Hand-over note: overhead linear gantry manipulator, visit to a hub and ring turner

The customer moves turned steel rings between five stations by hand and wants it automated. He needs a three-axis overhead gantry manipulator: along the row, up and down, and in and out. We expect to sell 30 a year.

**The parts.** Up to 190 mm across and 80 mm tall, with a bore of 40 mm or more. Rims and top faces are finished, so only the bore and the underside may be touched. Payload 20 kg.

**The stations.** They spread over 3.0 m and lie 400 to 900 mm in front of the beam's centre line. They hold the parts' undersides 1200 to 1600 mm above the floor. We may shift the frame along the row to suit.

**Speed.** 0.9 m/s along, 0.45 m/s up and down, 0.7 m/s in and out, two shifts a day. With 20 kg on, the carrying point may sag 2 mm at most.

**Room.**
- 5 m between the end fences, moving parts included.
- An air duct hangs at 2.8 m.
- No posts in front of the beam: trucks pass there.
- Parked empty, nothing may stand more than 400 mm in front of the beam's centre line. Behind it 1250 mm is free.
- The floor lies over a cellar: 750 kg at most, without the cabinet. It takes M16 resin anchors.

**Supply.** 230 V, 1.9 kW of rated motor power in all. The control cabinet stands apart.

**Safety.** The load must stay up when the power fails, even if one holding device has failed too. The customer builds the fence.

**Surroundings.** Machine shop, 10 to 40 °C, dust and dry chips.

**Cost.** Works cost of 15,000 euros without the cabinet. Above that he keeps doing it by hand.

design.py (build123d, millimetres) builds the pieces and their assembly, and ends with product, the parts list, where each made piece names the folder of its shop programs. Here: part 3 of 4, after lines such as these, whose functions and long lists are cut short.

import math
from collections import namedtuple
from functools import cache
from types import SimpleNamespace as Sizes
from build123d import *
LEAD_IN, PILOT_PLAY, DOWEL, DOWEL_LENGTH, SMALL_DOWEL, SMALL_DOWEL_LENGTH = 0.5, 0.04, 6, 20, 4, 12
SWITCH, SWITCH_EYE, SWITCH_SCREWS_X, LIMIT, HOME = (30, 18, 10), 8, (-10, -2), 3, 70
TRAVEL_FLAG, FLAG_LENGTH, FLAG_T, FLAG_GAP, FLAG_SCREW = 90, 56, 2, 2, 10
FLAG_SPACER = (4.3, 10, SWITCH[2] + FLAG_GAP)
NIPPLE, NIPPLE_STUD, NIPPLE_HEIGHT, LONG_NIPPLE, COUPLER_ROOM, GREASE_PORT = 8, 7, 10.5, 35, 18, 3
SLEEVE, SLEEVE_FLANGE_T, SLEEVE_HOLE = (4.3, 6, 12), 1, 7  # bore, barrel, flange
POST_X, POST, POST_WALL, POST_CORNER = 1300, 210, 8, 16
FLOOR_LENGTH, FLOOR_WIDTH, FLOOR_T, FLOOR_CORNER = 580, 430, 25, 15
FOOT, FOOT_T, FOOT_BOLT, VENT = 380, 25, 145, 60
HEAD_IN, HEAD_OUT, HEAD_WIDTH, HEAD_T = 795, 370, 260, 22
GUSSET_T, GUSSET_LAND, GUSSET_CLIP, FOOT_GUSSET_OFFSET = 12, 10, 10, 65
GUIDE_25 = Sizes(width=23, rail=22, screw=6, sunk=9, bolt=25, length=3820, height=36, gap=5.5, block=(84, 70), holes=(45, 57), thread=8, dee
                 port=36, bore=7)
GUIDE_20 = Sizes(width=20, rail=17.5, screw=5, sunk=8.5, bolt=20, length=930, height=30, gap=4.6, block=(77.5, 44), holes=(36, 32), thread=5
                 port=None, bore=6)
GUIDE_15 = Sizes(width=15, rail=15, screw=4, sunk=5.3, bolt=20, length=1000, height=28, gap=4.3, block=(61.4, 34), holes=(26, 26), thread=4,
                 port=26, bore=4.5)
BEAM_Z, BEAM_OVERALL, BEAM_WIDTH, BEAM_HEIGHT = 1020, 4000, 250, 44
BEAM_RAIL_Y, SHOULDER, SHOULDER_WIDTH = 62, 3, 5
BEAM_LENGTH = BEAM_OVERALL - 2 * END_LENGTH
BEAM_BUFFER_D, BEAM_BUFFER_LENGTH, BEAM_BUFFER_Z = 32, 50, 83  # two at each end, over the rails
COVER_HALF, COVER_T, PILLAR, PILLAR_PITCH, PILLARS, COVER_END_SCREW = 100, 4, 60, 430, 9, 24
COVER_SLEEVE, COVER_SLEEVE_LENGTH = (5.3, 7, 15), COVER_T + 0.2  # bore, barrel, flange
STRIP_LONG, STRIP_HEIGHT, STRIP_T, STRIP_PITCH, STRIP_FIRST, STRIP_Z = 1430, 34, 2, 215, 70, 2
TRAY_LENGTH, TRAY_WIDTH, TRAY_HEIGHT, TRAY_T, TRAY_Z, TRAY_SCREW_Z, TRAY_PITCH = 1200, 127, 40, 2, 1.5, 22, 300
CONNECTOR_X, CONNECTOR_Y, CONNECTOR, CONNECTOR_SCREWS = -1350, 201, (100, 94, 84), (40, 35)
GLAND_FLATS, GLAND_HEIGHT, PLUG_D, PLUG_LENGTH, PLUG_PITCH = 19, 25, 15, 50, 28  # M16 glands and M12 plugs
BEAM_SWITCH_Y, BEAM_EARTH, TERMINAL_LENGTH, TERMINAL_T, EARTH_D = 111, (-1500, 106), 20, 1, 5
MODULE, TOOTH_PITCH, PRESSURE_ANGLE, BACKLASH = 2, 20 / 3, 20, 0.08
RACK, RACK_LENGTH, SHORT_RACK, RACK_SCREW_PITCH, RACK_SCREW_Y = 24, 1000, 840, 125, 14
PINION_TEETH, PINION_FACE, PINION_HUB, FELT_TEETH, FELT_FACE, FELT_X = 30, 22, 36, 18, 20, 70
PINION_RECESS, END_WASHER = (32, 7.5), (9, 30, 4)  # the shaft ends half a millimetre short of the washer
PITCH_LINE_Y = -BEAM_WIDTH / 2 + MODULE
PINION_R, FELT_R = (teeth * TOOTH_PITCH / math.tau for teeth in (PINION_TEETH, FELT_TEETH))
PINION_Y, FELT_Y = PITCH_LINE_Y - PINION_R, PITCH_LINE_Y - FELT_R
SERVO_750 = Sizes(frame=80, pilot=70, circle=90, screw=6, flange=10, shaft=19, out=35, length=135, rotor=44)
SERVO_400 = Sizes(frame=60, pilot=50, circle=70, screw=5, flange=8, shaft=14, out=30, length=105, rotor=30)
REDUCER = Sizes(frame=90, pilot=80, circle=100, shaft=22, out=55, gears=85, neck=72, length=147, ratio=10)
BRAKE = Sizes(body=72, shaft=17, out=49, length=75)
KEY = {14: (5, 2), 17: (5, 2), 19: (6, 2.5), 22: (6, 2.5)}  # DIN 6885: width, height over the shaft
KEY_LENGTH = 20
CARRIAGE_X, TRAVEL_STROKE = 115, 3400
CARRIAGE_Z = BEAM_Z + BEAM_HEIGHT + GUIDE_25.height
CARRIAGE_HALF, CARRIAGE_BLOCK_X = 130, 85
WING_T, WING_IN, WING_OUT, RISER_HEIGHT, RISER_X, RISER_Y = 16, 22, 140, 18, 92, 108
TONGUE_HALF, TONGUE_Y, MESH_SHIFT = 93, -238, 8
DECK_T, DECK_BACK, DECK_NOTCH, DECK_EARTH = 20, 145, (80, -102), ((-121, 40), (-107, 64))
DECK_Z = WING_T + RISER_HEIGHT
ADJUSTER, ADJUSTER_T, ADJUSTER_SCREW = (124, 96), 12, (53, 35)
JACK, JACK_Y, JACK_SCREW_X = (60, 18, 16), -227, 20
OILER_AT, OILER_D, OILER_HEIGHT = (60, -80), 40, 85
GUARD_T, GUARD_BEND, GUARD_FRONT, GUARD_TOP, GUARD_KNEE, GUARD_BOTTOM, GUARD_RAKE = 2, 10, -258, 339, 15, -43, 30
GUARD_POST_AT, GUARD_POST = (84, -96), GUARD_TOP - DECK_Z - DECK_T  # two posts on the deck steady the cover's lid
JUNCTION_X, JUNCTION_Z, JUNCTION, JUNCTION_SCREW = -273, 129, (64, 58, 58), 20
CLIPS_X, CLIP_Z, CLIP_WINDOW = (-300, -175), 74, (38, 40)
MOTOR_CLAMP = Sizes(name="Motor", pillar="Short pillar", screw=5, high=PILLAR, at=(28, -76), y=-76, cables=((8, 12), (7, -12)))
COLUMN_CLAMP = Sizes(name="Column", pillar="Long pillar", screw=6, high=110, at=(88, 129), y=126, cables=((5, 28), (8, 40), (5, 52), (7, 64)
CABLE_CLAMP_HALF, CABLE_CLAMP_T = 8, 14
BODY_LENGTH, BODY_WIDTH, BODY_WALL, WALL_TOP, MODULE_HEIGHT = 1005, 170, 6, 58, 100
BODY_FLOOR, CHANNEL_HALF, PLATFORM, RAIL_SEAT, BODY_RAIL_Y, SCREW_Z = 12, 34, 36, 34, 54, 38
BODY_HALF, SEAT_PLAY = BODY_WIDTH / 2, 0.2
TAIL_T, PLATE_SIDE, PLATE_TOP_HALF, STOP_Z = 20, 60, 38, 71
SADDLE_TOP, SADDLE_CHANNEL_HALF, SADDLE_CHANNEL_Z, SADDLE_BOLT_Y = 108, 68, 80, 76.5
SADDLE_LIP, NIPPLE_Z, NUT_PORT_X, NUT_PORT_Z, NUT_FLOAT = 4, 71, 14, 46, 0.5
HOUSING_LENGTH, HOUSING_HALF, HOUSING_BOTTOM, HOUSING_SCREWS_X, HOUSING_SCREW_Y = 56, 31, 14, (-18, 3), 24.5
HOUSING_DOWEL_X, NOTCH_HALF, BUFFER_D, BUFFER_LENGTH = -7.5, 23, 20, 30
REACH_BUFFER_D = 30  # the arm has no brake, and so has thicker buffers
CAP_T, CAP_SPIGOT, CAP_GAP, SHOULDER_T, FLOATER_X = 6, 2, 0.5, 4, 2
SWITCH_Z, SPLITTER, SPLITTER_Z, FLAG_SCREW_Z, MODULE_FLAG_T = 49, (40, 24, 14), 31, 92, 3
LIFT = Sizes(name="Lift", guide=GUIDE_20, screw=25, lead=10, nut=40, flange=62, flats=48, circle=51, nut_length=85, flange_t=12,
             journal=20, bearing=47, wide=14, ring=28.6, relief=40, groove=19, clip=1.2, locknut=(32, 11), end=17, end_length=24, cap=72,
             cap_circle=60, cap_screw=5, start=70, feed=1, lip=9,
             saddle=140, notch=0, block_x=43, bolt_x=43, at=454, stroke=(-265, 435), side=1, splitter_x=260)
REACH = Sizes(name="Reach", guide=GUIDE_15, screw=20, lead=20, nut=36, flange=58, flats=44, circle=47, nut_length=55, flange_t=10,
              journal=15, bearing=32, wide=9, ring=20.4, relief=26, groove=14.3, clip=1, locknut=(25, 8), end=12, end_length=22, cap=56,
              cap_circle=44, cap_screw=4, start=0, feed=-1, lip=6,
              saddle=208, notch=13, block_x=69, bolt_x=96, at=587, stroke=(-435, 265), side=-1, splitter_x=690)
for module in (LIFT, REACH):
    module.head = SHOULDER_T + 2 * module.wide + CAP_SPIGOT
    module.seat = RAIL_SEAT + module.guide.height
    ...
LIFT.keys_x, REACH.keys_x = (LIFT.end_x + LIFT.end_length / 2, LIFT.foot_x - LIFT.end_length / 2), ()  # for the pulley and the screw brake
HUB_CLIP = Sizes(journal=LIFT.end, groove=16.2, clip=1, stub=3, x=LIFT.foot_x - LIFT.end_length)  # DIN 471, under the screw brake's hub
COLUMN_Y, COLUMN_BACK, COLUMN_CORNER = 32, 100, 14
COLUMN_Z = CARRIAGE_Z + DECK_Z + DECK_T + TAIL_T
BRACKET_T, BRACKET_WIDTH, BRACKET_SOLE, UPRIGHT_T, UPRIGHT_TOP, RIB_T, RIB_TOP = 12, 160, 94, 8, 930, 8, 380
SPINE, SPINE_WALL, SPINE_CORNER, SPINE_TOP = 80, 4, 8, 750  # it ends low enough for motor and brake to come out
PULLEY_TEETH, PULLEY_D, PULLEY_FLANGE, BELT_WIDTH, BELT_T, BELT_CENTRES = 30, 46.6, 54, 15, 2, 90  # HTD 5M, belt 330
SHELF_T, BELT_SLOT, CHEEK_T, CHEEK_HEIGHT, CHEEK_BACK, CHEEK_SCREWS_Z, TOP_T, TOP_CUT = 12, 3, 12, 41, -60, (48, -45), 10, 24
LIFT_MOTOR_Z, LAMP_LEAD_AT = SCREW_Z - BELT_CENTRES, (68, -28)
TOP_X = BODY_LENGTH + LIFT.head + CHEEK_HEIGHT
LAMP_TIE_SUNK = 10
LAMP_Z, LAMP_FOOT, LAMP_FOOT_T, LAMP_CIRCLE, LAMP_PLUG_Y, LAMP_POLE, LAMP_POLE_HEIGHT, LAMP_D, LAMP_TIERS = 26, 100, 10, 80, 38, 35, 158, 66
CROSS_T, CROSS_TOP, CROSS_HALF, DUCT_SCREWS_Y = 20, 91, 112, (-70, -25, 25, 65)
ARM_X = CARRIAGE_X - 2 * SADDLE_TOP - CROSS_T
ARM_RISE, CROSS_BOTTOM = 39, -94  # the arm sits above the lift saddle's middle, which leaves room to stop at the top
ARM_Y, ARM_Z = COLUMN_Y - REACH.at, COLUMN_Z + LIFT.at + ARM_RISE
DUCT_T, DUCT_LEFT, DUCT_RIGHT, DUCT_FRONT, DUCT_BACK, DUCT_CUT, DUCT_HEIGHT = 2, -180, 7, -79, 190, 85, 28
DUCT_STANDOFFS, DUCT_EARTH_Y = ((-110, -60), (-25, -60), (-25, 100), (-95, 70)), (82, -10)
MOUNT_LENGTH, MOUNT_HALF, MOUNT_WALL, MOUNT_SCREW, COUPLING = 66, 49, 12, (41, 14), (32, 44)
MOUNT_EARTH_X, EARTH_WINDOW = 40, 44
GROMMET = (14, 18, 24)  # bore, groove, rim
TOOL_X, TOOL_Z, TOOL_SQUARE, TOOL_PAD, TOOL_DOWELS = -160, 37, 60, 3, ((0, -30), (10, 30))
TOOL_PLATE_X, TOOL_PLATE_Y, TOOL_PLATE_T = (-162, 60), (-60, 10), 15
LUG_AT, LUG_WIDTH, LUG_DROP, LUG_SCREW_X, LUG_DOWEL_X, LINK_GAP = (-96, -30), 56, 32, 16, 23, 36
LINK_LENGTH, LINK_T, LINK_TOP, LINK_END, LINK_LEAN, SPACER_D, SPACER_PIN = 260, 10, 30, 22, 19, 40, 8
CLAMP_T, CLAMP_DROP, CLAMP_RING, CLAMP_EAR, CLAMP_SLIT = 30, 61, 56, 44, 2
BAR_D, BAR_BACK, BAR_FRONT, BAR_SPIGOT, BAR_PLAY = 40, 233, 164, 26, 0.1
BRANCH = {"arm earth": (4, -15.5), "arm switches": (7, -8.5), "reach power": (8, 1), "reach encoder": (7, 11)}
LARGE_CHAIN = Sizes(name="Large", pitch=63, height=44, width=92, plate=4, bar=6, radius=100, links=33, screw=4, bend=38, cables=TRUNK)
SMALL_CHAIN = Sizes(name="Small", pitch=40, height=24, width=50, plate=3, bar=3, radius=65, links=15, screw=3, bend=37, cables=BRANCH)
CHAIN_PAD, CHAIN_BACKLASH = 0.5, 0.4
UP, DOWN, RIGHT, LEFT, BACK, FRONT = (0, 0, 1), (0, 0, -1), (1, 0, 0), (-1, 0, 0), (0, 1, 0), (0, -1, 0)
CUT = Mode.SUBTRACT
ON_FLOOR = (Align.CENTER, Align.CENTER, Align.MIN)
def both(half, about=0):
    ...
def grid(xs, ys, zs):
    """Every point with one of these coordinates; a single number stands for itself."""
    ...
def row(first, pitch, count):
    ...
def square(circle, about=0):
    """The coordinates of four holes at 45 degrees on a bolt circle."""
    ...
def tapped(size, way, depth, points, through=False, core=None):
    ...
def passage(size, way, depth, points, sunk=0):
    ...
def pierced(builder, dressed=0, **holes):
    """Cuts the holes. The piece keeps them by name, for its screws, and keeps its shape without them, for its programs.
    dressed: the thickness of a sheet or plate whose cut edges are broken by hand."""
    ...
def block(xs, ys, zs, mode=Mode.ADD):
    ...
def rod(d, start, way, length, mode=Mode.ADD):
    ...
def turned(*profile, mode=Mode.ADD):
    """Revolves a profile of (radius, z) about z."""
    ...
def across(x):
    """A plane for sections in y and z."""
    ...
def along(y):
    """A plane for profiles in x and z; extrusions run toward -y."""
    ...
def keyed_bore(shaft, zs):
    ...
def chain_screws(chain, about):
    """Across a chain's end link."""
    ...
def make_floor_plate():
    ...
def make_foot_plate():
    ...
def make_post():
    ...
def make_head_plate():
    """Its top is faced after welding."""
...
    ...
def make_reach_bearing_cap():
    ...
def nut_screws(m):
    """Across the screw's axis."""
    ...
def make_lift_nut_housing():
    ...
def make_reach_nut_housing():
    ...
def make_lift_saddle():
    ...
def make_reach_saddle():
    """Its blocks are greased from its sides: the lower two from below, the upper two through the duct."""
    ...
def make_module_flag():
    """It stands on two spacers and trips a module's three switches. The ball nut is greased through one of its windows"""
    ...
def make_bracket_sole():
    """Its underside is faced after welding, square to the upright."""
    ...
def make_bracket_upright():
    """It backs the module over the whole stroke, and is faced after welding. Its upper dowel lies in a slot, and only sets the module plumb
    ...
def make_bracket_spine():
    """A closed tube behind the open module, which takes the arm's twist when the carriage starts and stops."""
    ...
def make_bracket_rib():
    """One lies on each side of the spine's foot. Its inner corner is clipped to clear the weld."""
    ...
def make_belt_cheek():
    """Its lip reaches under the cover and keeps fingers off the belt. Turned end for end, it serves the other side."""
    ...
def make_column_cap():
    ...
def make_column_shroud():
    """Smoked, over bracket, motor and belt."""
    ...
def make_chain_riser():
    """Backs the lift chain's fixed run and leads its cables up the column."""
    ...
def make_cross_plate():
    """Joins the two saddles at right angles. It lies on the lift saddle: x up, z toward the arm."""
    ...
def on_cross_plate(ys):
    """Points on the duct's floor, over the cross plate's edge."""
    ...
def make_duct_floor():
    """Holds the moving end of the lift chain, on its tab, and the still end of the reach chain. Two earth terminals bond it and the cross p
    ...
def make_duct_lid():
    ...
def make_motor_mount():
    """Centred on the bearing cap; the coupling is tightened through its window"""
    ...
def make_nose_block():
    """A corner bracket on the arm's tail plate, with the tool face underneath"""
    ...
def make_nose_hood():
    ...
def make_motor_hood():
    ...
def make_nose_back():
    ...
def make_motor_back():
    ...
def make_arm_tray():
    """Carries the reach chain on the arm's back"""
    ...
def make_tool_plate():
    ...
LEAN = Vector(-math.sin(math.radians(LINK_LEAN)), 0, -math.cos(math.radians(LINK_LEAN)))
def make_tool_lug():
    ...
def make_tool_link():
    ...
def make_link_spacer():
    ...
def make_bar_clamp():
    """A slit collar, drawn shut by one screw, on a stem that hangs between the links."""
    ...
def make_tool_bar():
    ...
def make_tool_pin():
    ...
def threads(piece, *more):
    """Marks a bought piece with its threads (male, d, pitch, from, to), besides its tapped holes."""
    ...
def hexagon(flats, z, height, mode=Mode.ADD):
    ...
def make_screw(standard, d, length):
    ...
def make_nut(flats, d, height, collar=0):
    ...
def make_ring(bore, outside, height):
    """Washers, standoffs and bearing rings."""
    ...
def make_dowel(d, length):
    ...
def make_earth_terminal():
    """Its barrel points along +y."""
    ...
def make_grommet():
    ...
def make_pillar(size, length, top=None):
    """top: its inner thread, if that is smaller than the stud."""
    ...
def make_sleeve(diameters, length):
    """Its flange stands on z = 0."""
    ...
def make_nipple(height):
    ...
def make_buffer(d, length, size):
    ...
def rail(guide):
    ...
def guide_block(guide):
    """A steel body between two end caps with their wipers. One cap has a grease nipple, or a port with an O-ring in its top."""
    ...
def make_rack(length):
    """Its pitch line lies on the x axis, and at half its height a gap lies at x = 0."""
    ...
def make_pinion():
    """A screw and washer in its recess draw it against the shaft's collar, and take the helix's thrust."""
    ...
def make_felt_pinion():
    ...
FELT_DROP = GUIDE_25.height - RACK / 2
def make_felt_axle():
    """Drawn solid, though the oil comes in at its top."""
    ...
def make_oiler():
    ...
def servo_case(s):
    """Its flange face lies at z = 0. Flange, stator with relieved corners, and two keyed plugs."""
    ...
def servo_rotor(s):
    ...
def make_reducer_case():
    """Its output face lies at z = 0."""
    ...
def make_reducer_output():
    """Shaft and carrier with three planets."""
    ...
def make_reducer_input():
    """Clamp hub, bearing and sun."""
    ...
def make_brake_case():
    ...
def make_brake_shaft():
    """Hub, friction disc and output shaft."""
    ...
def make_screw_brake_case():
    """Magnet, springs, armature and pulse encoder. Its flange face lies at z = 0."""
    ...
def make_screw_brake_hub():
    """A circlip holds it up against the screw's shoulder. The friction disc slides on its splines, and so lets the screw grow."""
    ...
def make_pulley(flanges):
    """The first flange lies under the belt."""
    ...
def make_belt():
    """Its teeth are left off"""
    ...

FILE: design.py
@cache
def make_coupling():
    """Two clamp hubs and the disc pack between them."""
    d, length = COUPLING
    with BuildPart() as coupling:
        turned((0, 0), (d / 2, 0), (d / 2, 17), (d / 2 - 3, 17), (d / 2 - 3, length - 17), (d / 2, length - 17), (d / 2, length), (0, length))
        rod(REACH.end + 0.02, (0, 0, 0), UP, length / 2, CUT)
        keyed_bore(SERVO_400.shaft, (length / 2, length))
    return coupling.part


@cache
def make_key(shaft, tight=0):
    """It stands where it lies in a shaft along z. Its keyway is narrower by tight."""
    width, height = KEY[shaft]
    with BuildPart() as feather:
        with BuildSketch(across(shaft / 2 + height)):
            SlotOverall(KEY_LENGTH, width - tight, rotation=90)
        extrude(amount=-width)
    return feather.part


def ball_screw(m):
    """Along z. A hexagon socket holds it against the locknut. Its ball track is left plain"""
    r, journal, tail, shoulder = m.screw / 2, m.journal / 2, m.floater_x, BODY_LENGTH + SHOULDER_T
    groove, tip = tail - m.clip - 0.1, m.end_x + m.end_length  # DIN 471
    with BuildPart() as screw:
        turned((0, m.foot_x), (journal, m.foot_x), (journal, groove), (m.groove / 2, groove), (m.groove / 2, tail), (journal, tail),
               (journal, tail + m.wide), (r, tail + m.wide), (r, shoulder), (journal, shoulder),
               (journal, m.end_x), (m.end / 2, m.end_x), (m.end / 2, tip), (0, tip))
        hexagon(6, tip - 8, 8, CUT)
        if m is LIFT:
            c, end = HUB_CLIP, m.end / 2
            turned((0, m.foot_x), (end, m.foot_x), (end, c.x), (c.groove / 2, c.x), (c.groove / 2, c.x - c.clip - 0.1), (end, c.x - c.clip - 0.1),
                   (end, c.x - c.stub), (0, c.x - c.stub))
        for x in m.keys_x:
            with Locations((0, 0, x)):
                add(make_key(m.end, tight=0.02), mode=CUT)
    return threads(screw.part, (True, m.journal, 1, (0, 0, m.locknut_x - 2), (0, 0, m.end_x)))


def ball_nut(m):
    """Its flange stands on z = 0, and takes grease through that face."""
    with BuildPart() as nut:
        with BuildSketch():
            Circle(m.flange / 2)
            Rectangle(m.flats, m.flange, mode=Mode.INTERSECT)
        extrude(amount=m.flange_t)
        rod(m.nut - PILOT_PLAY, (0, 0, 0), DOWN, m.nut_length - m.flange_t)
        rod(m.screw + 0.1, (0, 0, m.flange_t), DOWN, m.nut_length, CUT)
        rod(GREASE_PORT, (SCREW_Z - NUT_PORT_Z, m.side * HOUSING_SCREW_Y, 0), UP, m.flange_t / 2, CUT)
        return pierced(nut, screws=passage(6, DOWN, m.flange_t, [(z, y, m.flange_t) for y, z in nut_screws(m)]))


def locknut(m):
    d, height = m.locknut
    with BuildPart() as nut:
        turned((m.journal / 2, 0), (m.ring / 2 - 0.3, 0), (d / 2, 1.5), (d / 2, height), (m.journal / 2, height))
        with PolarLocations(d / 2, 4):
            Box(4, 4, 2 * height, mode=CUT)
    return threads(nut.part, (False, m.journal, 1, (0, 0, 0), (0, 0, height)))


def circlip(m):
    with BuildPart() as clip:
        with BuildSketch():
            Circle(m.journal / 2 + 2.2)
            Circle(m.groove / 2, mode=CUT)
            Rectangle(m.journal, 3, align=(Align.MIN, Align.CENTER), mode=CUT)
        extrude(amount=m.clip)
    return clip.part


@cache
def make_switch():
    """It senses through its top at +x; its lead leaves at -x."""
    with BuildPart() as switch:
        Box(*SWITCH, align=ON_FLOOR)
        return pierced(switch, screws=passage(3, DOWN, SWITCH[2], grid(SWITCH_SCREWS_X, 0, SWITCH[2]), sunk=3.2))


@cache
def make_splitter():
    length, _, height = SPLITTER
    with BuildPart() as box:
        Box(*SPLITTER, align=ON_FLOOR)
        for y in both(6.5):
            rod(9, (-length / 2 - 8, y, height / 2), RIGHT, length + 16)
        return pierced(box, screws=passage(4, DOWN, height, grid(both(12), 0, height), sunk=4.5))


def gland(at, way):
    with Locations(Plane(at, z_dir=way)):
        Cylinder(GLAND_FLATS / 2 - 1, GLAND_HEIGHT, align=ON_FLOOR)
    for start, length in ((0, 5), (9, 10)):
        with BuildSketch(Plane(at, z_dir=way).offset(start)) as sketch:
            RegularPolygon(GLAND_FLATS / 2, 6, major_radius=False)
        extrude(sketch.sketch, length)


def plug(at, way):
    """A keyed M12 plug in its socket: coupling nut, grip and tail."""
    for d, length in ((PLUG_D + 1, 18), (PLUG_D - 1, PLUG_LENGTH - 12), (10, PLUG_LENGTH)):
        rod(d, at, way, length)


# On the base connector's right face, a gland for each cable of the chain; on its left, the beam's switches and its earth lead
CONNECTOR_LANES = row(-PLUG_PITCH, PLUG_PITCH, 3)
CONNECTOR_GLANDS = grid(CONNECTOR[0] / 2, CONNECTOR_LANES, [CONNECTOR[2] / 2 + z for z in CONNECTOR_LANES])
CONNECTOR_PLUGS, CONNECTOR_EARTH = grid(-CONNECTOR[0] / 2, CONNECTOR_LANES, 22), (-CONNECTOR[0] / 2, 0, 22 + PLUG_PITCH)
JUNCTION_GLAND = (-JUNCTION[0] / 2, -JUNCTION[1] / 2, 0)
JUNCTION_PLUGS = dict(zip(("screw brake", "lift switches", "lamp", "arm switches"),
                          grid(JUNCTION[0] / 2, both(PLUG_PITCH / 2, -JUNCTION[1] / 2), both(PLUG_PITCH / 2))))


@cache
def make_base_connector():
    """The cabinet's multipole plug goes into its socket from below."""
    with BuildPart() as box:
        Box(*CONNECTOR, align=ON_FLOOR)
        rod(60, (0, 0, 0), DOWN, 22)
        rod(52, (0, 0, -4), DOWN, 18, CUT)
        block(both(2), (22, 27), (-22, -4))  # its key
        for at in CONNECTOR_GLANDS:
            gland(at, RIGHT)
        for at in CONNECTOR_PLUGS:
            plug(at, LEFT)
        gland(CONNECTOR_EARTH, LEFT)
        return threads(pierced(box, screws=tapped(5, UP, 12, grid(*map(both, CONNECTOR_SCREWS), 0), through=True)))


@cache
def make_junction_box():
    """Its back lies at y = 0. The signal cable ends in it; the motors' cables pass it by."""
    length, depth, height = JUNCTION
    with BuildPart() as box:
        block(both(length / 2), (-depth, 0), both(height / 2))
        gland(JUNCTION_GLAND, LEFT)
        for at in JUNCTION_PLUGS.values():
            plug(at, RIGHT)
        return threads(pierced(box, screws=tapped(4, FRONT, 10, grid(both(JUNCTION_SCREW), 0, 0), through=True)))


@cache
def make_cable_clip():
    width, height = CLIP_WINDOW
    with BuildPart() as clip:
        block(both(13), (-width - 4, 0), both(height / 2 + 3))
        block(both(13), (-4, 0), (-height / 2 - 17, 0))
        block(both(13), (-width - 1, -2), both(height / 2), CUT)
        return pierced(clip, screws=passage(4, BACK, 4, grid(both(7), -4, -height / 2 - 10)))


def cable_clamp(c):
    """A two-part bar that grips each cable. Its origin lies on its pillar."""
    x, y = c.at
    with BuildPart() as clamp:
        block((min(at for _, at in c.cables) - x - CABLE_CLAMP_HALF, CABLE_CLAMP_HALF), both(CABLE_CLAMP_HALF), (0, CABLE_CLAMP_T))
        for d, at in c.cables:
            rod(d, (at - x, c.y - y, 0), UP, CABLE_CLAMP_T, CUT)
        return pierced(clamp, screw=passage(c.screw, DOWN, CABLE_CLAMP_T, [(0, 0, CABLE_CLAMP_T)]))


@cache
def make_riser_clamp():
    """A two-part bar that grips the arm's cables on their way up to the lift chain. They run along x."""
    c, low = SMALL_CHAIN, -SMALL_CHAIN.height / 2 - CHAIN_PAD
    with BuildPart() as clamp:
        block(both(CABLE_CLAMP_T / 2), both(c.width / 2 + 1), (low, CABLE_CLAMP_HALF))
        for d, lane in c.cables.values():
            rod(d, (-CABLE_CLAMP_T / 2, lane, 0), RIGHT, CABLE_CLAMP_T, CUT)
        return threads(pierced(clamp, screws=tapped(c.screw, UP, 12, grid(0, chain_screws(c, 0), low))))


@cache
def make_lamp_pole():
    with BuildPart() as pole:
        turned((0, 0), (LAMP_FOOT / 2, 0), (LAMP_FOOT / 2, LAMP_FOOT_T), (LAMP_POLE / 2, LAMP_FOOT_T), (LAMP_POLE / 2, LAMP_POLE_HEIGHT - 6),
               (LAMP_D / 2 - 6, LAMP_POLE_HEIGHT - 6), (LAMP_D / 2, LAMP_POLE_HEIGHT), (0, LAMP_POLE_HEIGHT))
        rod(12, (0, LAMP_PLUG_Y, 0), DOWN, TOP_T + 6)
        return threads(pierced(pole, screws=passage(4, DOWN, LAMP_FOOT_T, grid(square(LAMP_CIRCLE), square(LAMP_CIRCLE), LAMP_FOOT_T), sunk=4.5),
                               tie=tapped(6, DOWN, 14, [(0, 0, LAMP_POLE_HEIGHT)])))


@cache
def make_lamp_tier(height, top=False):
    with BuildPart() as tier:
        turned((0, 0), (LAMP_D / 2, 0), (LAMP_D / 2, height, 6 if top else 1), (0, height))
        return pierced(tier, tie=passage(6, DOWN, height, [(0, 0, height)], sunk=LAMP_TIE_SUNK * top))


def chain_link(c, end=None, hand=1):
    """Outer plates with an eye at x = 0, inner plates with a pin one pitch on. A peg in a curved slot lets it bend one way only, toward +z.
    The first link has no eyes and the last no pins; both have two threads, and a clamp that grips each cable.
    hand: -1 where the clamp is put in the other way round."""
    r, side, pad = c.height / 2, c.width / 2, CHAIN_PAD * bool(end)
    middle, pin, peg, arm = (r + 0.5, c.pitch - r - 0.5), 0.5 * c.height, 0.11 * c.height, 0.37 * c.height
    with BuildPart() as link:
        block(middle, both(side), both(r + pad))
        if end:
            for d, lane in c.cables.values():
                rod(d, (0, hand * lane, 0), RIGHT, c.pitch, CUT)
        else:
            block(middle, both(side - 2 * c.plate), both(r - c.bar), CUT)
        for y in (-1, 1):
            outer, inner = along(y * (side - c.plate / 2)), along(y * (side - 1.5 * c.plate - 0.1))
            if end != "first":
                with BuildSketch(outer):
                    Circle(r)
                    Rectangle(middle[0], c.height, align=(Align.MIN, Align.CENTER))
                    Circle(pin / 2 + 0.1, mode=CUT)
                    SlotArc(Edge.make_circle(arm, start_angle=180 - c.bend, end_angle=180 + CHAIN_BACKLASH), peg + 0.02, mode=CUT)
                extrude(amount=c.plate / 2, both=True)
            if end != "last":
                with BuildSketch(inner), Locations((c.pitch, 0)):
                    Circle(r)
                    Rectangle(middle[0], c.height, align=(Align.MAX, Align.CENTER))
                extrude(amount=c.plate / 2 - 0.1, both=True)
                rod(pin, (c.pitch, y * side, 0), (0, -y, 0), 1.5 * c.plate)
                rod(peg, (c.pitch - arm, y * side, 0), (0, -y, 0), 1.5 * c.plate)
        holes = dict(screws=tapped(c.screw, UP, c.height + 2 * pad, grid(c.pitch / 2, chain_screws(c, 0), -r - pad), through=True)) if end else {}
        return threads(pierced(link, **holes))


# ---------------------------------------------------------------- Parts list

STEEL, SHEET, PLATE, PROFILE = "mild steel S235", "steel DC01", "aluminium 6061-T6", "aluminium 6063-T6"
IVORY, RED, GREY, ROSE = "#f3f1e8 paint", "#b3121a paint", "#8d8d90 paint", "#b0545e paint"
BRIGHT, DARK, BLACK = "anodised aluminium", "#3a3c3c anodised aluminium", "blackened steel"
SHAPES, PIECES = {}, {}


def made(material, finish, *functions):
    for function in functions:
        folder = function.__name__.removeprefix("make_")
        name = folder.replace("_", " ").capitalize()
        SHAPES[name], PIECES[name] = function(), {"folder": folder, "material": material, "finish": finish}

def bought(what, material, finish, parts):
    """The parts of one bought unit, as name: (shape, grams). Standard parts weigh what their size gives."""
    for name, (shape, grams, *look) in parts.items():
        given = {"bought": what, "material": material, "finish": look[0] if look else finish, "grams": grams,
                 "threads": getattr(shape, "threads", None)}
        SHAPES[name], PIECES[name] = shape, {word: value for word, value in given.items() if value}


def list_parts():
    made(STEEL, IVORY, make_floor_plate, make_foot_plate, make_post, make_head_plate, make_foot_gusset, make_long_gusset, make_short_gusset,
         make_small_gusset,
         make_bracket_sole, make_bracket_upright, make_bracket_spine, make_bracket_rib)
    made(STEEL, RED, make_chain_carrier)
    made(PROFILE, "aluminium", make_beam, make_short_beam)
    made(PROFILE, BRIGHT, make_lift_cover, make_reach_cover)
    made(PROFILE, DARK, make_lift_body, make_reach_body)
    made(PLATE, BRIGHT, make_end_block, make_drive_wing, make_idle_wing, make_deck, make_reducer_plate, make_jack_block, make_lift_nut_housing,
         make_reach_nut_housing, make_lift_saddle,
         make_reach_saddle, make_column_cap, make_cross_plate, make_motor_mount, make_nose_block, make_tool_plate, make_tool_lug, make_tool_link,
         make_link_spacer, make_bar_clamp)
    made(PLATE, DARK, make_lift_tail, make_reach_tail, make_lift_head, make_reach_head, make_belt_cheek)
    made(PLATE, ROSE, make_tool_bar)
    made("steel C45", ROSE, make_tool_pin)
    made("steel C45", BLACK, make_lift_bearing_cap, make_reach_bearing_cap)
    made(SHEET, GREY, make_long_strip, make_short_strip, make_chain_riser)
    made(SHEET, "zinc steel", make_chain_tray)
    made(STEEL, "zinc steel", make_travel_flag, make_module_flag)
    made(SHEET, RED, make_chain_hood, make_duct_floor, make_duct_lid, make_nose_hood, make_motor_hood, make_nose_back,
         make_motor_back, make_arm_tray)
    made("PC", "clear", make_beam_cover)
    made("PC", "#a82430 clear plastic", make_drive_cover, make_drive_lid, make_drive_floor)
    made("PC", "#b4aebc clear plastic", make_column_shroud)

    # In accuracy class H a block's flank lies within 0.03 of its place beside the rail, so that the blocks go between a saddle's lips
    for name, what, guide, rail_grams, block_grams in (("Travel", "HGW25CC", GUIDE_25, 12260, 590), ("Lift", "HGH20CA, class H", GUIDE_20, 2055, 300),
                                                       ("Reach", "HGH15CA, class H", GUIDE_15, 1450, 180)):
        bought(f"linear guide {what}, preloaded", "bearing steel 100Cr6", BLACK,
               {f"{name} rail": (rail(guide), rail_grams), f"{name} block": (guide_block(guide), block_grams, "steel")})
    rack_set = "helical rack set, module 2, hardened and ground, with pinion and lubricating pinion"
    bought(rack_set, "steel C45", BLACK, {"Rack": (make_rack(RACK_LENGTH), 4000), "Short rack": (make_rack(SHORT_RACK), 3360),
                                          "Pinion": (make_pinion(), 800), "Felt axle": (make_felt_axle(), 55, "steel")})
    bought("shaft end washer 30 x 4 for M8", "steel C45", BLACK, {"End washer": (make_ring(*END_WASHER), 0)})
    bought(rack_set, "felt", "#7a3a2c felt", {"Felt pinion": (make_felt_pinion(), 8)})
    bought("gas-driven oiler, 60 ml", "PA6", "#d8c060 plastic", {"Oiler": (make_oiler(), 120)})
    bought("planetary reducer, frame 90, 10:1, 5 arcmin, 100 Nm peak", "steel", "steel",
           {"Reducer case": (make_reducer_case(), 2300, "aluminium"), "Reducer output": (make_reducer_output(), 850),
            "Reducer input": (make_reducer_input(), 350)})
    bought("AC servo motor 230 V 750 W, 2.4 Nm, 3000 rpm, absolute encoder", "steel", "#55575a paint",
           {"Servo 750 stator": (servo_case(SERVO_750), 1900), "Servo 750 rotor": (servo_rotor(SERVO_750), 900, "steel")})
    bought("AC servo motor 230 V 400 W, 1.27 Nm, 3000 rpm, absolute encoder", "steel", "#55575a paint",
           {"Servo 400 stator": (servo_case(SERVO_400), 950), "Servo 400 rotor": (servo_rotor(SERVO_400), 350, "steel")})
    bought("spring-applied flange brake 24 V 12 W, 4 Nm", "steel", "aluminium",
           {"Brake case": (make_brake_case(), 1400), "Brake shaft": (make_brake_shaft(), 500, "steel")})
    bought("spring-applied hollow-shaft brake 24 V 11 W, 4 Nm, bore 17, with pulse encoder", "steel", BLACK,
           {"Screw brake case": (make_screw_brake_case(), 720), "Screw brake hub": (make_screw_brake_hub(), 110, "steel")})
    bought("toothed pulley HTD 5M, 30 teeth, bore 17, two flanges", "aluminium", "aluminium", {"Screw pulley": (make_pulley(2), 100)})
    bought("toothed pulley HTD 5M, 30 teeth, bore 17, one flange", "aluminium", "aluminium", {"Motor pulley": (make_pulley(1), 95)})
    bought(f"parallel key DIN 6885 A 5 x 5 x {KEY_LENGTH}", "steel C45", "steel", {"Key": (make_key(LIFT.end), 0)})
    bought("toothed belt HTD 330-5M-15", "rubber CR", "black rubber", {"Belt": (make_belt(), 20)})
    bought("disc coupling 32 x 44, 5 Nm, clamp hubs 12 and 14", "aluminium", "aluminium", {"Coupling": (make_coupling(), 80)})
    for m, screw_grams, nut_grams, pair, floating in ((LIFT, 3500, 560, 7204, 6204), (REACH, 2350, 310, 7002, 6002)):
        bought(f"ball screw {m.screw} x {m.lead}, C7, ends machined", "bearing steel 100Cr6", "steel",
               {f"{m.name} screw": (ball_screw(m), screw_grams), f"{m.name} ball nut": (ball_nut(m), nut_grams)})
        rings = make_ring(m.journal, m.ring, m.wide), make_ring(m.ring + 0.6, m.bearing, m.wide)
        bought(f"angular contact ball bearing {pair}, paired, sealed", "bearing steel 100Cr6", "steel",
               {f"Bearing {pair} inner": (rings[0], 0), f"Bearing {pair} outer": (rings[1], 0)})
        bought(f"BEARING {floating}", None, None, {f"Bearing {floating} inner": (rings[0], 0), f"Bearing {floating} outer": (rings[1], 0)})
        bought(f"precision locknut M{m.journal}x1", "steel", BLACK, {f"{m.name} locknut": (locknut(m), 0)})
        bought(f"circlip DIN 471 {m.journal}", "spring steel", BLACK, {f"{m.name} circlip": (circlip(m), 0)})
    bought(f"circlip DIN 471 {HUB_CLIP.journal}", "spring steel", BLACK, {"Brake circlip": (circlip(HUB_CLIP), 0)})
    for name, d, length, size in (("Travel", BEAM_BUFFER_D, BEAM_BUFFER_LENGTH, 8), ("Module", BUFFER_D, BUFFER_LENGTH, 6),
                                  ("Reach", REACH_BUFFER_D, BUFFER_LENGTH, 6)):
        bought(f"polyurethane buffer {d} x {length} with M{size} stud", "TPU", "#7a2a24 plastic",
               {f"{name} buffer": (make_buffer(d, length, size), 0)})
    bought(f"hexagon pillar M5 x {PILLAR}", "steel", "zinc steel", {"Short pillar": (make_pillar(5, PILLAR), 0)})
    bought(f"hexagon pillar M6 x {COLUMN_CLAMP.high}", "steel", "zinc steel", {"Long pillar": (make_pillar(6, COLUMN_CLAMP.high), 0)})
    bought(f"hexagon post 12 x {GUARD_POST}, stud M6, thread M4", "steel", "zinc steel", {"Cover post": (make_pillar(6, GUARD_POST, 4), 0)})
    bought("flanged spacer sleeve 4.3 x 6 x 2, flange 12", "steel", "zinc steel", {"Guard sleeve": (make_sleeve(SLEEVE, GUARD_T), 0)})
    bought("flanged spacer sleeve 5.3 x 7 x 4.2, flange 15", "steel", "zinc steel",
           {"Cover sleeve": (make_sleeve(COVER_SLEEVE, COVER_SLEEVE_LENGTH), 0)})
    bought("grease nipple DIN 71412 A M8", "steel", "zinc steel", {"Grease nipple": (make_nipple(NIPPLE_HEIGHT), 0)})
    bought(f"grease nipple DIN 71412 A M8, {LONG_NIPPLE} long", "steel", "zinc steel", {"Long grease nipple": (make_nipple(LONG_NIPPLE), 0)})
    bought("spacer sleeve 4.3 x 10 x 12", "steel", "zinc steel", {"Flag spacer": (make_ring(*FLAG_SPACER), 0)})
    bought("ring terminal M6 for earth leads of 4 to 6 mm2", "copper", "tinned copper", {"Earth terminal": (make_earth_terminal(), 0)})
    bought(f"grommet {GROMMET[0]} for a hole of {GROMMET[1]}", "rubber CR", "black rubber", {"Grommet": (make_grommet(), 0)})
    bought("inductive proximity switch 24 V, flat, 5 mm", "PBT-GF30", "black plastic", {"Switch": (make_switch(), 20)})
    bought("sensor splitter 24 V, three M8 sockets", "PA6", "black plastic", {"Splitter": (make_splitter(), 30)})
    bought("multipole base connector 250 V 16 A, with earth, ten M16 glands and three M12 sockets", "aluminium", GREY,
           {"Base connector": (make_base_connector(), 950)})
    bought("sensor and actuator box 24 V 2 A, four M12 sockets and an M16 gland", "aluminium", GREY, {"Junction box": (make_junction_box(), 320)})
    bought(f"cable clip {CLIP_WINDOW[0]} x {CLIP_WINDOW[1]}", "PA6", "black plastic", {"Cable clip": (make_cable_clip(), 0)})
    for c in (MOTOR_CLAMP, COLUMN_CLAMP):
        bought(f"cable clamp for {len(c.cables)} cables", "PA6", "black plastic", {f"{c.name} cable clamp": (cable_clamp(c), 0)})
    bought(f"cable clamp for {len(BRANCH)} cables", "PA6", "black plastic", {"Riser cable clamp": (make_riser_clamp(), 0)})
    light = "LED stack light 24 V 3 W on a pole"
    bought(light, "aluminium", "#45484a paint", {"Lamp pole": (make_lamp_pole(), 350)})
    bought(light, "PC", None, {"Lamp green": (make_lamp_tier(LAMP_TIERS[0]), 60, "#1d8a24 plastic"),
                               "Lamp amber": (make_lamp_tier(LAMP_TIERS[1]), 55, "#c8a81c plastic"),
                               "Lamp red": (make_lamp_tier(LAMP_TIERS[2], top=True), 70, "#b3121a plastic")})
    for c, grams in ((LARGE_CHAIN, 85), (SMALL_CHAIN, 16)):
        ends = {f"{axis.title()} {end} link": (chain_link(c, end, chain.hand), grams)
                for axis, chain in CHAINS.items() if chain.size is c for end in ("first", "last")}
        bought(f"cable chain {c.height - 2 * c.bar} x {c.width - 4 * c.plate}, R{c.radius}, with cable clamps at its ends", "PA6-GF30",
               "#3c3e3e plastic", {f"{c.name} link": (chain_link(c), grams), **ends})
    for name, what, shape in (("Dowel", f"ISO2338 {DOWEL}x{DOWEL_LENGTH}", make_dowel(DOWEL, DOWEL_LENGTH)),
                              ("Small dowel", f"ISO2338 {SMALL_DOWEL}x{SMALL_DOWEL_LENGTH}", make_dowel(SMALL_DOWEL, SMALL_DOWEL_LENGTH)),
                              ("Washer M6", "ISO7089 M6", make_ring(6.4, 12, 1.6)),
                              ("Nut M8", "ISO4032 M8", make_nut(13, 8, 6.8)), ("Lock nut M10", "ISO7040 M10", make_nut(16, 10, 8.4, 3)),
                              ("Standoff", f"STANDOFF M4x{DUCT_HEIGHT}", make_ring(4, 7.1, DUCT_HEIGHT))):
        bought(what, None, None, {name: (shape, 0)})


# ---------------------------------------------------------------- Assembly

def seat(origin, z, x=None):
    return Plane(origin, x_dir=x, z_dir=z).location


WORLD, BEAM, CARRIAGE = Location(), Pos(0, 0, BEAM_Z), Pos(CARRIAGE_X, 0, CARRIAGE_Z)
COLUMN, ARM = seat((CARRIAGE_X, COLUMN_Y, COLUMN_Z), LEFT, UP), seat((ARM_X, ARM_Y, ARM_Z), RIGHT, BACK)
PLACES, BODIES, JOINS, ORDER = {}, {"frame": []}, [], []


def spot(frame, point):
    return [round(v, 3) for v in (frame * Pos(*point)).position]


def heading(frame, way):
    return [round(v, 5) for v in (frame * Pos(*way)).position - frame.position]


def copies(piece, body, *places):
    known = PLACES.setdefault(piece, [])
    names = [f"{piece}-{len(known) + k + 1}" for k in range(len(places))]
    known.extend(places)
    BODIES.setdefault(body, []).extend(names)
    return names


def placed(piece):
    return [place * SHAPES[piece] for place in PLACES[piece]]


def put(names, way, travel, frame=WORLD):
    return {"put": names, "from": heading(frame, way), "travel": travel}


def group(name, steps):
    """Built on the bench first."""
    ORDER.append({"group": name, "steps": steps})
    return ["@" + name]


def join(kind, names, others):
    JOINS.extend([a, b, kind] for a in names for b in others)
    return names


def fastener(standard, size, length):
    name = {"ISO4762": "Screw", "ISO7380": "Button screw", "ISO10642": "Countersunk screw", "ISO4026": "Set screw"}[standard] + f" M{size}x{length}"
    bought(f"{standard} M{size}x{length}", *(("steel", BLACK) if standard == "ISO10642" else (None, None)),
           {name: (make_screw(standard, size, length), 0)})
    return name


def screws(body, frames, holes, length, standard="ISO4762", lift=0):
    """A step that puts a screw into each of these holes; lift: what lies under the head.
    Socket screws are of grade 10.9. On the moving links screws go in with medium thread locker, but for those of the polycarbonate guards."""
    frames, out = frames if isinstance(frames, list) else [frames], -Vector(holes.way)
    places = [frame * seat(Vector(point) + out * (lift - holes.sunk), out) for frame in frames for point in holes.points]
    return put(copies(fastener(standard, holes.size, length), body, *places), out, length + holes.sunk + 2, frames[0])


def buttons(body, frames, holes, length, lift=0):
    return screws(body, frames, holes, length, "ISO7380", lift)


def washers(piece, body, frame, holes):
    out = -Vector(holes.way)
    return put(copies(piece, body, *[frame * seat(point, out) for point in holes.points]), out, 10, frame)


def guard_screws(frame, holes):
    """Dry, and tightened on their sleeves: thread locker would craze the guard."""
    return [washers("Guard sleeve", "carriage", frame, holes), buttons("carriage", frame, holes, 10, lift=SLEEVE_FLANGE_T)]


def nipples(body, frame, holes, piece="Grease nipple"):
    return washers(piece, body, frame, holes)


def dowels(body, frame, holes, host):
    """Driven into blind holes of the host. They are m6 in H7, drawn at the nominal size"""
    out, piece = -Vector(holes.way), "Dowel" if holes.d == DOWEL else "Small dowel"
    names = copies(piece, body, *[frame * seat(Vector(point) - out * holes.depth, out) for point in holes.points])
    return put(join("press", names, host), out, DOWEL_LENGTH, frame)


def earth(body, place, screw=10):
    """A terminal under a screw of its own, on bare metal."""
    return [put(copies("Earth terminal", body, place), UP, 10, place), buttons(body, place, holes_of("Earth terminal").screw, screw)]


def holes_of(piece):
    return Sizes(**SHAPES[piece].holes)


def by_sides(holes):
    """The holes round a post, one side of it at a time."""
    sides = {}
    for point in holes.points:
        sides.setdefault(point[1] or (point[0],), []).append(point)
    return [holes._replace(points=points) for points in sides.values()]


def erect_posts():
    posts = [Pos(-POST_X, 0, 0), Pos(POST_X, 0, 0) * Rot(0, 0, 180)]
    # The levelling screws are run back flush once the floor plates are grouted
    ORDER.extend([{"put": copies("Floor plate", "frame", *posts)}, screws("frame", posts, holes_of("Floor plate").levellers, FLOOR_T, "ISO4026")])
    for name, frame in zip(("left post", "right post"), posts):
        foot_top, head_under = FLOOR_T + FOOT_T, BEAM_Z - HEAD_T
        foot = copies("Foot plate", "frame", frame * Pos(0, 0, FLOOR_T))
        post = join("weld", copies("Post", "frame", frame * Pos(0, 0, foot_top)), foot)  # MIG fillets throughout
        head = join("weld", copies("Head plate", "frame", frame * Pos(0, 0, head_under)), post)
        steps = [{"put": foot}, put(post, UP, 50), put(head, UP, 50)]
        for turn, piece in zip((0, 90, 180, 270), ("Long gusset", "Small gusset", "Short gusset", "Small gusset")):
            face = frame * Rot(0, 0, turn)
            low = copies("Foot gusset", "frame",
                         *[face * seat((POST / 2, y + GUSSET_T / 2, foot_top), FRONT, RIGHT) for y in both(FOOT_GUSSET_OFFSET)])
            high = copies(piece, "frame", face * seat((POST / 2, -GUSSET_T / 2, head_under), BACK, RIGHT))
            steps += [put(join("weld", low, post + foot), (1, 0, 1), 150, face), put(join("weld", high, post + head), (1, 0, -1), 150, face)]
        ORDER.extend([put(group(name, steps), UP, 60),
                      *[screws("frame", frame * Pos(0, 0, FLOOR_T), side, 45, "ISO10642") | {"travel": 200}
                        for side in by_sides(holes_of("Foot plate").bolts)]])
    ORDER.extend(put(copies(name, "frame", BEAM), UP, 60) for name in ("Beam", "Short beam"))
    ORDER.extend(screws("frame", frame * Pos(0, 0, BEAM_Z - HEAD_T), side, 40) for frame in posts for side in by_sides(holes_of("Head plate").bolts))


def blocks(piece, body, frame, x, y, z, feed):
    """Four guide blocks; they take grease at their outer (1) or inner (-1) ends."""
    return copies(piece, body, *[frame * Pos(a, b, z) * Rot(0, 0, 180 * (a * feed < 0)) for a, b, _ in grid(both(x), both(y), 0)])


CONNECTOR_AT = BEAM * Pos(CONNECTOR_X, CONNECTOR_Y, TRAY_Z + TRAY_T)


def fit_beam():
    rails = [BEAM * Pos(0, y, BEAM_HEIGHT) for y in both(BEAM_RAIL_Y)]
    racks = [BEAM * Pos(x, PITCH_LINE_Y, BEAM_HEIGHT) for x in RACKS_X]
    rack_names = copies("Rack", "frame", *racks[:-1]) + copies("Short rack", "frame", racks[-1])
    strips = [BEAM * seat((x, -BEAM_WIDTH / 2, STRIP_Z), FRONT, RIGHT) for x in STRIPS_X]
    trays = [BEAM * Pos(x, BEAM_WIDTH / 2, TRAY_Z) for x in TRAYS_X]
    switches = [BEAM * place for place in beam_switches()]
    ORDER.extend([
        put(copies("Travel rail", "frame", *rails), UP, 30), screws("frame", rails, holes_of("Travel rail").screws, GUIDE_25.bolt),
        put(rack_names[::2], UP, 30), put(rack_names[1::2], UP, 30), screws("frame", racks[:-1], holes_of("Rack").screws, 30),
        screws("frame", racks[-1], holes_of("Short rack").screws, 30), *earth("frame", BEAM * Pos(*BEAM_EARTH, BEAM_HEIGHT)),
        put(copies("Long strip", "frame", *strips[:2]) + copies("Short strip", "frame", strips[2]), FRONT, 20),
        buttons("frame", strips[:2], holes_of("Long strip").screws, 10), buttons("frame", strips[2], holes_of("Short strip").screws, 10),
        put(copies("Chain tray", "frame", *trays), BACK, 30), buttons("frame", trays, holes_of("Chain tray").screws, 12),
        put(copies("Base connector", "frame", CONNECTOR_AT), UP, 80),
        buttons("frame", trays[0], holes_of("Chain tray").connector, 12),
        put(copies("Switch", "frame", *switches), UP, 20), screws("frame", switches, holes_of("Switch").screws, 12),
        put(blocks("Travel block", "carriage", CARRIAGE, CARRIAGE_BLOCK_X, BEAM_RAIL_Y, -GUIDE_25.height, 1), RIGHT, BEAM_OVERALL / 2)])
    ends = [BEAM * Rot(0, 0, turn) * Pos(BEAM_LENGTH / 2, 0, 0) for turn in (0, 180)]
    for end in ends:
        ORDER.extend([put(copies("End block", "frame", end), RIGHT, 30, end), screws("frame", end, holes_of("End block").bolts, 70),
                      put(copies("Travel buffer", "frame", *[end * seat((0, y, BEAM_BUFFER_Z), LEFT) for y in both(BEAM_RAIL_Y)]), LEFT, 20, end)])


def in_mesh(x, y, radius):
    """A pinion's place on the carriage, turned so that a tooth stands in the rack's nearest gap."""
    ahead = (CARRIAGE_X + x + TOOTH_PITCH / 2) % TOOTH_PITCH - TOOTH_PITCH / 2
    return CARRIAGE * Pos(x, y, -FELT_DROP) * Rot(0, 0, 90 + math.degrees(ahead / radius))


def servo(size, body, rotor_body, place):
    return copies(f"Servo {size} stator", body, place) + copies(f"Servo {size} rotor", rotor_body, place)


REDUCER_AT = CARRIAGE * seat((0, PINION_Y, WING_T + ADJUSTER_T), DOWN, LEFT)
TRAVEL_MOTOR = REDUCER_AT * Pos(0, 0, -REDUCER.length)
DECK = CARRIAGE * Pos(0, 0, DECK_Z)
CARRIER = CARRIAGE * Pos(0, DECK_BACK, 0)
JUNCTION_AT = CARRIER * Pos(JUNCTION_X, 0, JUNCTION_Z)
DECK_EARTHS = [DECK * Pos(x, y, DECK_T) for x, y in DECK_EARTH]


def fit_carriage():
    felt, pinion = in_mesh(FELT_X, FELT_Y, FELT_R), in_mesh(0, PINION_Y, PINION_R)
    drive_wing, idle_wing = copies("Drive wing", "carriage", CARRIAGE), copies("Idle wing", "carriage", CARRIAGE)
    deck = copies("Deck", "carriage", DECK)
    lubricator = copies("Felt axle", "carriage", felt) + copies("Felt pinion", "felt pinion", felt)
    oiled = group("drive wing", [{"put": drive_wing}, put(lubricator, DOWN, 30)])
    flag, cover = CARRIAGE * Pos(0, WING_OUT, 0), BEAM * Pos(0, 0, COVER_Z)
    flanges, cover_holes = cover * Pos(0, 0, COVER_SLEEVE_LENGTH - COVER_T), passage(5, DOWN, COVER_T, COVER_SCREWS)
    ORDER.extend([
        {"put": oiled, "path": [[0, -MESH_SHIFT, 0], [0, 0, 60]]}, screws("carriage", CARRIAGE, holes_of("Drive wing").blocks, 20),
        put(idle_wing, UP, 40), screws("carriage", CARRIAGE, holes_of("Idle wing").blocks, 20),
        *[nipples("carriage", CARRIAGE, holes_of(name).nipples) for name in ("Drive wing", "Idle wing")],
        put(copies("Travel flag", "carriage", flag), BACK, 60), buttons("carriage", flag, holes_of("Travel flag").screws, 10),
        dowels("carriage", CARRIAGE, holes_of("Drive wing").dowels, drive_wing),
        put(copies("Short pillar", "frame", *[BEAM * Pos(x, 0, BEAM_HEIGHT) for x in PILLARS_X]), UP, 70),
        put(copies("Beam cover", "frame", cover), UP, 40), washers("Cover sleeve", "frame", flanges, cover_holes),
        buttons("frame", flanges, cover_holes, 12, lift=SLEEVE_FLANGE_T),
        put(deck, UP, 40), screws("carriage", DECK, holes_of("Deck").bolts, 30)])

    plate, jack = CARRIAGE * Pos(0, PINION_Y, WING_T), CARRIAGE * Pos(0, JACK_Y, WING_T)
    output = pinion * seat((0, 0, FELT_DROP + WING_T + ADJUSTER_T), DOWN, RIGHT)
    reducer = [*copies("Reducer case", "carriage", REDUCER_AT), *copies("Reducer output", "pinion", output),
               *copies("Reducer input", "travel rotor", REDUCER_AT)]
    motor = servo(750, "carriage", "travel rotor", TRAVEL_MOTOR)
    shaft_end = passage(8, UP, END_WASHER[2], [(0, 0, PINION_RECESS[1] - PINION_FACE / 2)])
    drive = group("travel drive", [
        {"put": copies("Reducer plate", "carriage", plate)}, put(reducer, UP, 80), screws("carriage", plate, holes_of("Reducer plate").screws, 16),
        put(copies("Pinion", "pinion", pinion), DOWN, 60), washers("End washer", "pinion", pinion, shaft_end) | {"travel": 20},
        screws("pinion", pinion, shaft_end, 20, lift=END_WASHER[2]),
        put(motor, UP, 50), screws("carriage", TRAVEL_MOTOR, holes_of("Servo 750 stator").screws, 20)])
    slots = passage(6, DOWN, ADJUSTER_T, adjuster_screws(0, ADJUSTER_T))
    jack_holes = holes_of("Jack block").jack
    ORDER.extend([
        {"put": drive, "path": [[0, -MESH_SHIFT, 0], [0, 0, 120]]}, washers("Washer M6", "carriage", plate, slots),
        screws("carriage", plate, slots, 25, lift=1.6),
        put(copies("Jack block", "carriage", jack), UP, 30), screws("carriage", jack, holes_of("Jack block").screws, 30),
        screws("carriage", jack, jack_holes, 40, "ISO4026", lift=40 - (PINION_Y - ADJUSTER[1] / 2 - JACK_Y + JACK[1] / 2)),
        washers("Nut M8", "carriage", jack, jack_holes),
        put(copies("Oiler", "carriage", DECK * Pos(*OILER_AT, DECK_T)), UP, 20),
        *[step for place in DECK_EARTHS for step in earth("carriage", place)],
        dowels("carriage", DECK, holes_of("Deck").column_dowels, deck)])

    clips, carrier = [CARRIER * Pos(x, 0, CLIP_Z) for x in CLIPS_X], holes_of("Chain carrier")
    ORDER.extend([put(group("chain carrier", [
        {"put": copies("Chain carrier", "carriage", CARRIER)},
        put(copies("Junction box", "carriage", JUNCTION_AT), FRONT, 20), buttons("carriage", CARRIER, carrier.junction, 12),
        put(copies("Cable clip", "carriage", *clips), FRONT, 20), buttons("carriage", clips, holes_of("Cable clip").screws, 8),
        put(copies("Chain hood", "carriage", CARRIER), UP, 120), buttons("carriage", CARRIER, holes_of("Chain hood").screws, 6)]), BACK, 160),
        buttons("carriage", CARRIER, carrier.screws, 16)])


def axial(frame, x, z=SCREW_Z):
    """A place on a module with its z along the module, and its y across."""
    return frame * seat((x, 0, z), RIGHT, DOWN)


def module_steps(m, frame, fixed, sliding, turning, pair, floating):
    """What column and arm share, up to the saddle. The three names are the bodies of extrusion, saddle and screw."""
    n, (foot, middle, head) = m.name, (frame * Pos(x, 0, 0) for x in (m.start, m.at, BODY_LENGTH))
    rails = [frame * Pos(m.rail_x, y, RAIL_SEAT) for y in both(BODY_RAIL_Y)]
    base, head_plate, tail = copies(f"{n} body", fixed, frame), copies(f"{n} head", fixed, head), copies(f"{n} tail", fixed, foot)
    nut, cap = axial(frame, m.at + HOUSING_LENGTH / 2), axial(frame, BODY_LENGTH + m.head + CAP_GAP)
    screw = copies(f"{n} screw", turning, axial(frame, 0))

    def bearing(number, x):
        """The journals are ground to k5, and drawn at the nominal size"""
        return join("press", copies(f"Bearing {number} inner", turning, axial(frame, x)),
                    screw) + copies(f"Bearing {number} outer", fixed, axial(frame, x))

    floater = bearing(floating, m.floater_x)
    spindle = group(f"{n.lower()} spindle", [
        {"put": screw + copies(f"{n} ball nut", sliding, nut)}, put(copies(f"{n} nut housing", sliding, middle), LEFT, m.at + 80, frame),
        screws(sliding, nut, holes_of(f"{n} ball nut").screws, 25 if m.flange_t > 10 else 20), put(floater, LEFT, 50, frame),
        {"put": join("snap", copies(f"{n} circlip", turning, axial(frame, m.floater_x - m.clip)), screw), "in_place": "opened"}])
    switches, splitter = [frame * place for place in module_switches(m)], frame * on_side(m, m.splitter_x, SPLITTER_Z)
    flag, outward = frame * on_side(m, m.at, FLAG_SCREW_Z, 180 * (m.side < 0)), (0, m.side, 0)
    raised, buffer = flag * Pos(0, 0, FLAG_SPACER[2]), "Reach buffer" if m is REACH else "Module buffer"
    return [
        {"put": base}, put(copies(f"{n} rail", fixed, *rails), UP, 30, frame), screws(fixed, rails, holes_of(f"{n} rail").screws, m.guide.bolt),
        put(blocks(f"{n} block", sliding, middle, m.block_x, BODY_RAIL_Y, RAIL_SEAT, m.feed), RIGHT, BODY_LENGTH - m.at + 140, frame),
        dowels(fixed, frame, holes_of(f"{n} body").tail_dowels, base), dowels(fixed, frame, holes_of(f"{n} body").head_dowels, base),
        put(spindle, UP, 80, frame),
        put(head_plate, RIGHT, 100, frame), screws(fixed, head, holes_of(f"{n} head").screws, 30),
        *[put(bearing(pair, BODY_LENGTH + SHOULDER_T + k * m.wide), RIGHT, 80, frame) for k in range(2)],
        put(copies(f"{n} locknut", turning, axial(frame, m.locknut_x)), RIGHT, 50, frame),  # tightened and locked before the cap covers it
        put(copies(f"{n} bearing cap", fixed, cap), RIGHT, 60, frame), screws(fixed, cap, holes_of(f"{n} bearing cap").screws, 16),
        put(tail, LEFT, 60, frame), screws(fixed, foot, holes_of(f"{n} tail").screws, 30),
        put(copies(buffer, fixed, axial(foot, 0, STOP_Z)), RIGHT, 20, frame),
        put(copies(buffer, fixed, head * seat((0, 0, STOP_Z), LEFT)), LEFT, 20, frame),
        dowels(sliding, middle, holes_of(f"{n} nut housing").dowels, [f"{n} nut housing-1"]),
        put(copies(f"{n} saddle", sliding, middle), UP, 50, frame), screws(sliding, middle, holes_of(f"{n} saddle").blocks, 16),
        screws(sliding, middle, holes_of(f"{n} saddle").housing, 20),
        dowels(sliding, middle, holes_of(f"{n} saddle").dowels, [f"{n} saddle-1"]), nipples(sliding, middle, holes_of(f"{n} saddle").nut_nipple),
        put(copies("Switch", fixed, *switches), outward, 20, frame), screws(fixed, switches, holes_of("Switch").screws, 12),
        put(copies("Splitter", fixed, splitter), outward, 20, frame), screws(fixed, splitter, holes_of("Splitter").screws, 16),
        put(copies("Flag spacer", sliding, *[flag * Pos(x, 0, 0) for x in both(FLAG_SCREW)]), outward, 20, frame),
        put(copies("Module flag", sliding, raised), outward, 20, frame), buttons(sliding, raised, holes_of("Module flag").screws, 20),
        put(copies(f"{n} cover", fixed, frame), UP, 40, frame), buttons(fixed, frame, holes_of(f"{n} cover").screws, 10)]


BRAKE_AT = axial(COLUMN, BODY_LENGTH + LIFT.head - SHELF_T, LIFT_MOTOR_Z)
LIFT_MOTOR = BRAKE_AT * Pos(0, 0, -BRAKE.length)
SCREW_BRAKE_AT = axial(COLUMN, LIFT.start - TAIL_T)
LAMP = axial(COLUMN, TOP_X + TOP_T, LAMP_Z)
DUCT = Pos(0, 0, ARM_Z + CROSS_TOP)
DUCT_EARTHS = [DUCT * Pos(*point) * Rot(0, 0, 90) for point in on_cross_plate(DUCT_EARTH_Y)]

def fit_column():
    sole_at, head, top = DECK * Pos(0, COLUMN_Y, DECK_T), COLUMN * Pos(BODY_LENGTH, 0, 0), COLUMN * Pos(TOP_X, 0, 0)
    sole = copies("Bracket sole", "carriage", sole_at)
    upright = join("weld", copies("Bracket upright", "carriage", COLUMN), sole)
    spine = join("weld", copies("Bracket spine", "carriage", sole_at * Pos(UPRIGHT_T + SPINE / 2, 0, BRACKET_T)), sole + upright)
    ribs = join("weld", copies("Bracket rib", "carriage", *[sole_at * seat((UPRIGHT_T, y + RIB_T / 2, BRACKET_T), FRONT, RIGHT)
                                                            for y in both((SPINE + RIB_T) / 2)]), sole + upright + spine)
    bracket = group("foot bracket", [{"put": sole}, put(upright, UP, 40), put(spine, (1, 0, 1), 150), put(ribs, (1, 0, 1), 150)])
    screw_brake = copies("Screw brake case", "carriage", SCREW_BRAKE_AT) + copies("Screw brake hub", "lift screw", SCREW_BRAKE_AT)
    drive = group("lift drive", [{"put": copies("Brake case", "carriage", BRAKE_AT) + copies("Brake shaft", "lift rotor", BRAKE_AT)},
                                 put(servo(750, "carriage", "lift rotor", LIFT_MOTOR), DOWN, 50),
                                 screws("carriage", LIFT_MOTOR, holes_of("Servo 750 stator").screws, 20)])

    def pulley(piece, body, z):
        place = axial(COLUMN, LIFT.end_x, z)
        return [put(copies(piece, body, place), UP, 40),
                screws(body, place, holes_of(piece).set_screw, 10, "ISO4026", lift=LIFT.end / 2 + KEY[LIFT.end][1] + 10 - PULLEY_D / 2)]

    slots = passage(6, LEFT, SHELF_T, brake_screws(LIFT.head))
    tiers = [LAMP * Pos(0, 0, LAMP_POLE_HEIGHT + sum(LAMP_TIERS[:k])) for k in range(3)]
    lamp = copies("Lamp pole", "carriage", LAMP) + [copies(f"Lamp {colour}", "carriage", place)[0]
                                                    for colour, place in zip(("green", "amber", "red"), tiers)]
    column = group("column", [
        *module_steps(LIFT, COLUMN, "carriage", "lift", "lift screw", 7204, 6204),
        put(join("press", copies("Key", "lift screw", *[axial(COLUMN, x) for x in LIFT.keys_x]), ["Lift screw-1"]), RIGHT, 10),
        *pulley("Screw pulley", "lift screw", SCREW_Z),
        put(screw_brake, DOWN, 40), screws("carriage", SCREW_BRAKE_AT, holes_of("Screw brake case").screws, 40),
        {"put": join("snap", copies("Brake circlip", "lift screw", axial(COLUMN, HUB_CLIP.x - HUB_CLIP.clip)), ["Lift screw-1"]),
         "in_place": "opened"},
        dowels("carriage", COLUMN, holes_of("Lift body").bracket_dowels, ["Lift body-1"]),
        put(bracket, RIGHT, 40), screws("carriage", COLUMN, holes_of("Bracket upright").screws, 20),
        {"put": drive, "path": [[0, 0, -60], [150, 0, 0]]}, washers("Washer M6", "carriage", head, slots),
        screws("carriage", head, slots, 25, lift=1.6),
        *pulley("Motor pulley", "lift rotor", LIFT_MOTOR_Z),
        # The belt is endless: it is hooked over the screw's pulley and slid down onto the motor's
        {"put": copies("Belt", "carriage", axial(COLUMN, LIFT.end_x + 4.5, SCREW_Z - BELT_CENTRES / 2)), "in_place": "wound"},
        put(copies("Belt cheek", "carriage", head * Pos(LIFT.head, 0, 0), top * Rot(0, 0, 180)), UP, 50),
        put(copies("Column cap", "carriage", top), UP, 20), screws("carriage", top, holes_of("Column cap").screws, 55),
        put(lamp, UP, 30), screws("carriage", tiers[-1], holes_of("Lamp red").tie, sum(LAMP_TIERS) - LAMP_TIE_SUNK + 10),
        screws("carriage", LAMP, holes_of("Lamp pole").screws, 12)])
    cross = COLUMN * Pos(LIFT.at + ARM_RISE, 0, SADDLE_TOP)
    ORDER.extend([put(column, UP, 320), screws("carriage", sole_at, holes_of("Bracket sole").bolts, 30),
                  put(copies("Cross plate", "lift", cross), LEFT, 30), screws("lift", cross, holes_of("Cross plate").lift, 30)])
    return cross


MOUNT, ARM_SADDLE = ARM * Pos(BODY_LENGTH + REACH.head, 0, 0), ARM * Pos(REACH.at, 0, 0)
ARM_EARTH = MOUNT * seat((MOUNT_EARTH_X, 0, 0), DOWN, FRONT)
REACH_MOTOR = MOUNT * seat((MOUNT_LENGTH, 0, SCREW_Z), LEFT, BACK)


def fit_arm(cross):
    head, nose = ARM * Pos(BODY_LENGTH, 0, 0), ARM * Pos(-TAIL_T, 0, 0)
    steps = module_steps(REACH, ARM, "arm", "lift", "reach screw", 7002, 6002)
    motor = servo(400, "arm", "reach screw", REACH_MOTOR)
    coupling = join("clamp", copies("Coupling", "reach screw", ARM * seat((REACH.end_x + 2, 0, SCREW_Z), RIGHT, BACK)), ["Reach screw-1", motor[1]])
    block_name, flange_holes = copies("Nose block", "arm", nose), holes_of("Nose block").bolts
    steps += [
        put(coupling, BACK, 40), put(copies("Motor mount", "arm", MOUNT), BACK, 70), screws("arm", MOUNT, holes_of("Motor mount").screws, 70),
        put(motor, BACK, 40), screws("arm", REACH_MOTOR, holes_of("Servo 400 stator").screws, 20),
        nipples("lift", ARM_SADDLE, holes_of("Reach saddle").lower_nipples), *earth("arm", ARM_EARTH),
        dowels("arm", ARM, holes_of("Reach tail").nose_dowels, ["Reach tail-1"]), put(block_name, FRONT, 30), screws("arm", nose, flange_holes, 35),
        put(copies("Arm tray", "arm", ARM), LEFT, 30), buttons("arm", ARM, holes_of("Arm tray").screws, 12),
        put(copies("Grommet", "arm", ARM * seat(holes_of("Arm tray").lead.points[0], BACK)), UP, 10)]
    for name, place in (("Nose", ARM), ("Motor", head)):
        steps += [put(copies(f"{name} back", "arm", place), LEFT, 30), buttons("arm", place, holes_of(f"{name} back").screws, 10),
                  put(copies(f"{name} hood", "arm", place), RIGHT, 120),
                  *[buttons("arm", place, holes, 10) for holes in SHAPES[f"{name} hood"].holes.values()]]
    steps.append(dowels("arm", nose, holes_of("Nose block").dowels, block_name))
    ORDER.extend([put(group("arm", steps), LEFT, 60), screws("lift", cross, holes_of("Cross plate").reach, 30)])


TOOL = Pos(ARM_X + TOOL_Z, ARM_Y + TOOL_X, ARM_Z - BODY_HALF - TOOL_PAD - TOOL_PLATE_T)
LUG = TOOL * Pos(*LUG_AT, -LUG_DROP)
CLAMP = LUG * Pos(LEAN * LINK_LENGTH) * Pos(0, 0, -CLAMP_DROP)
PIN = CLAMP * Pos(BAR_FRONT, 0, 0)
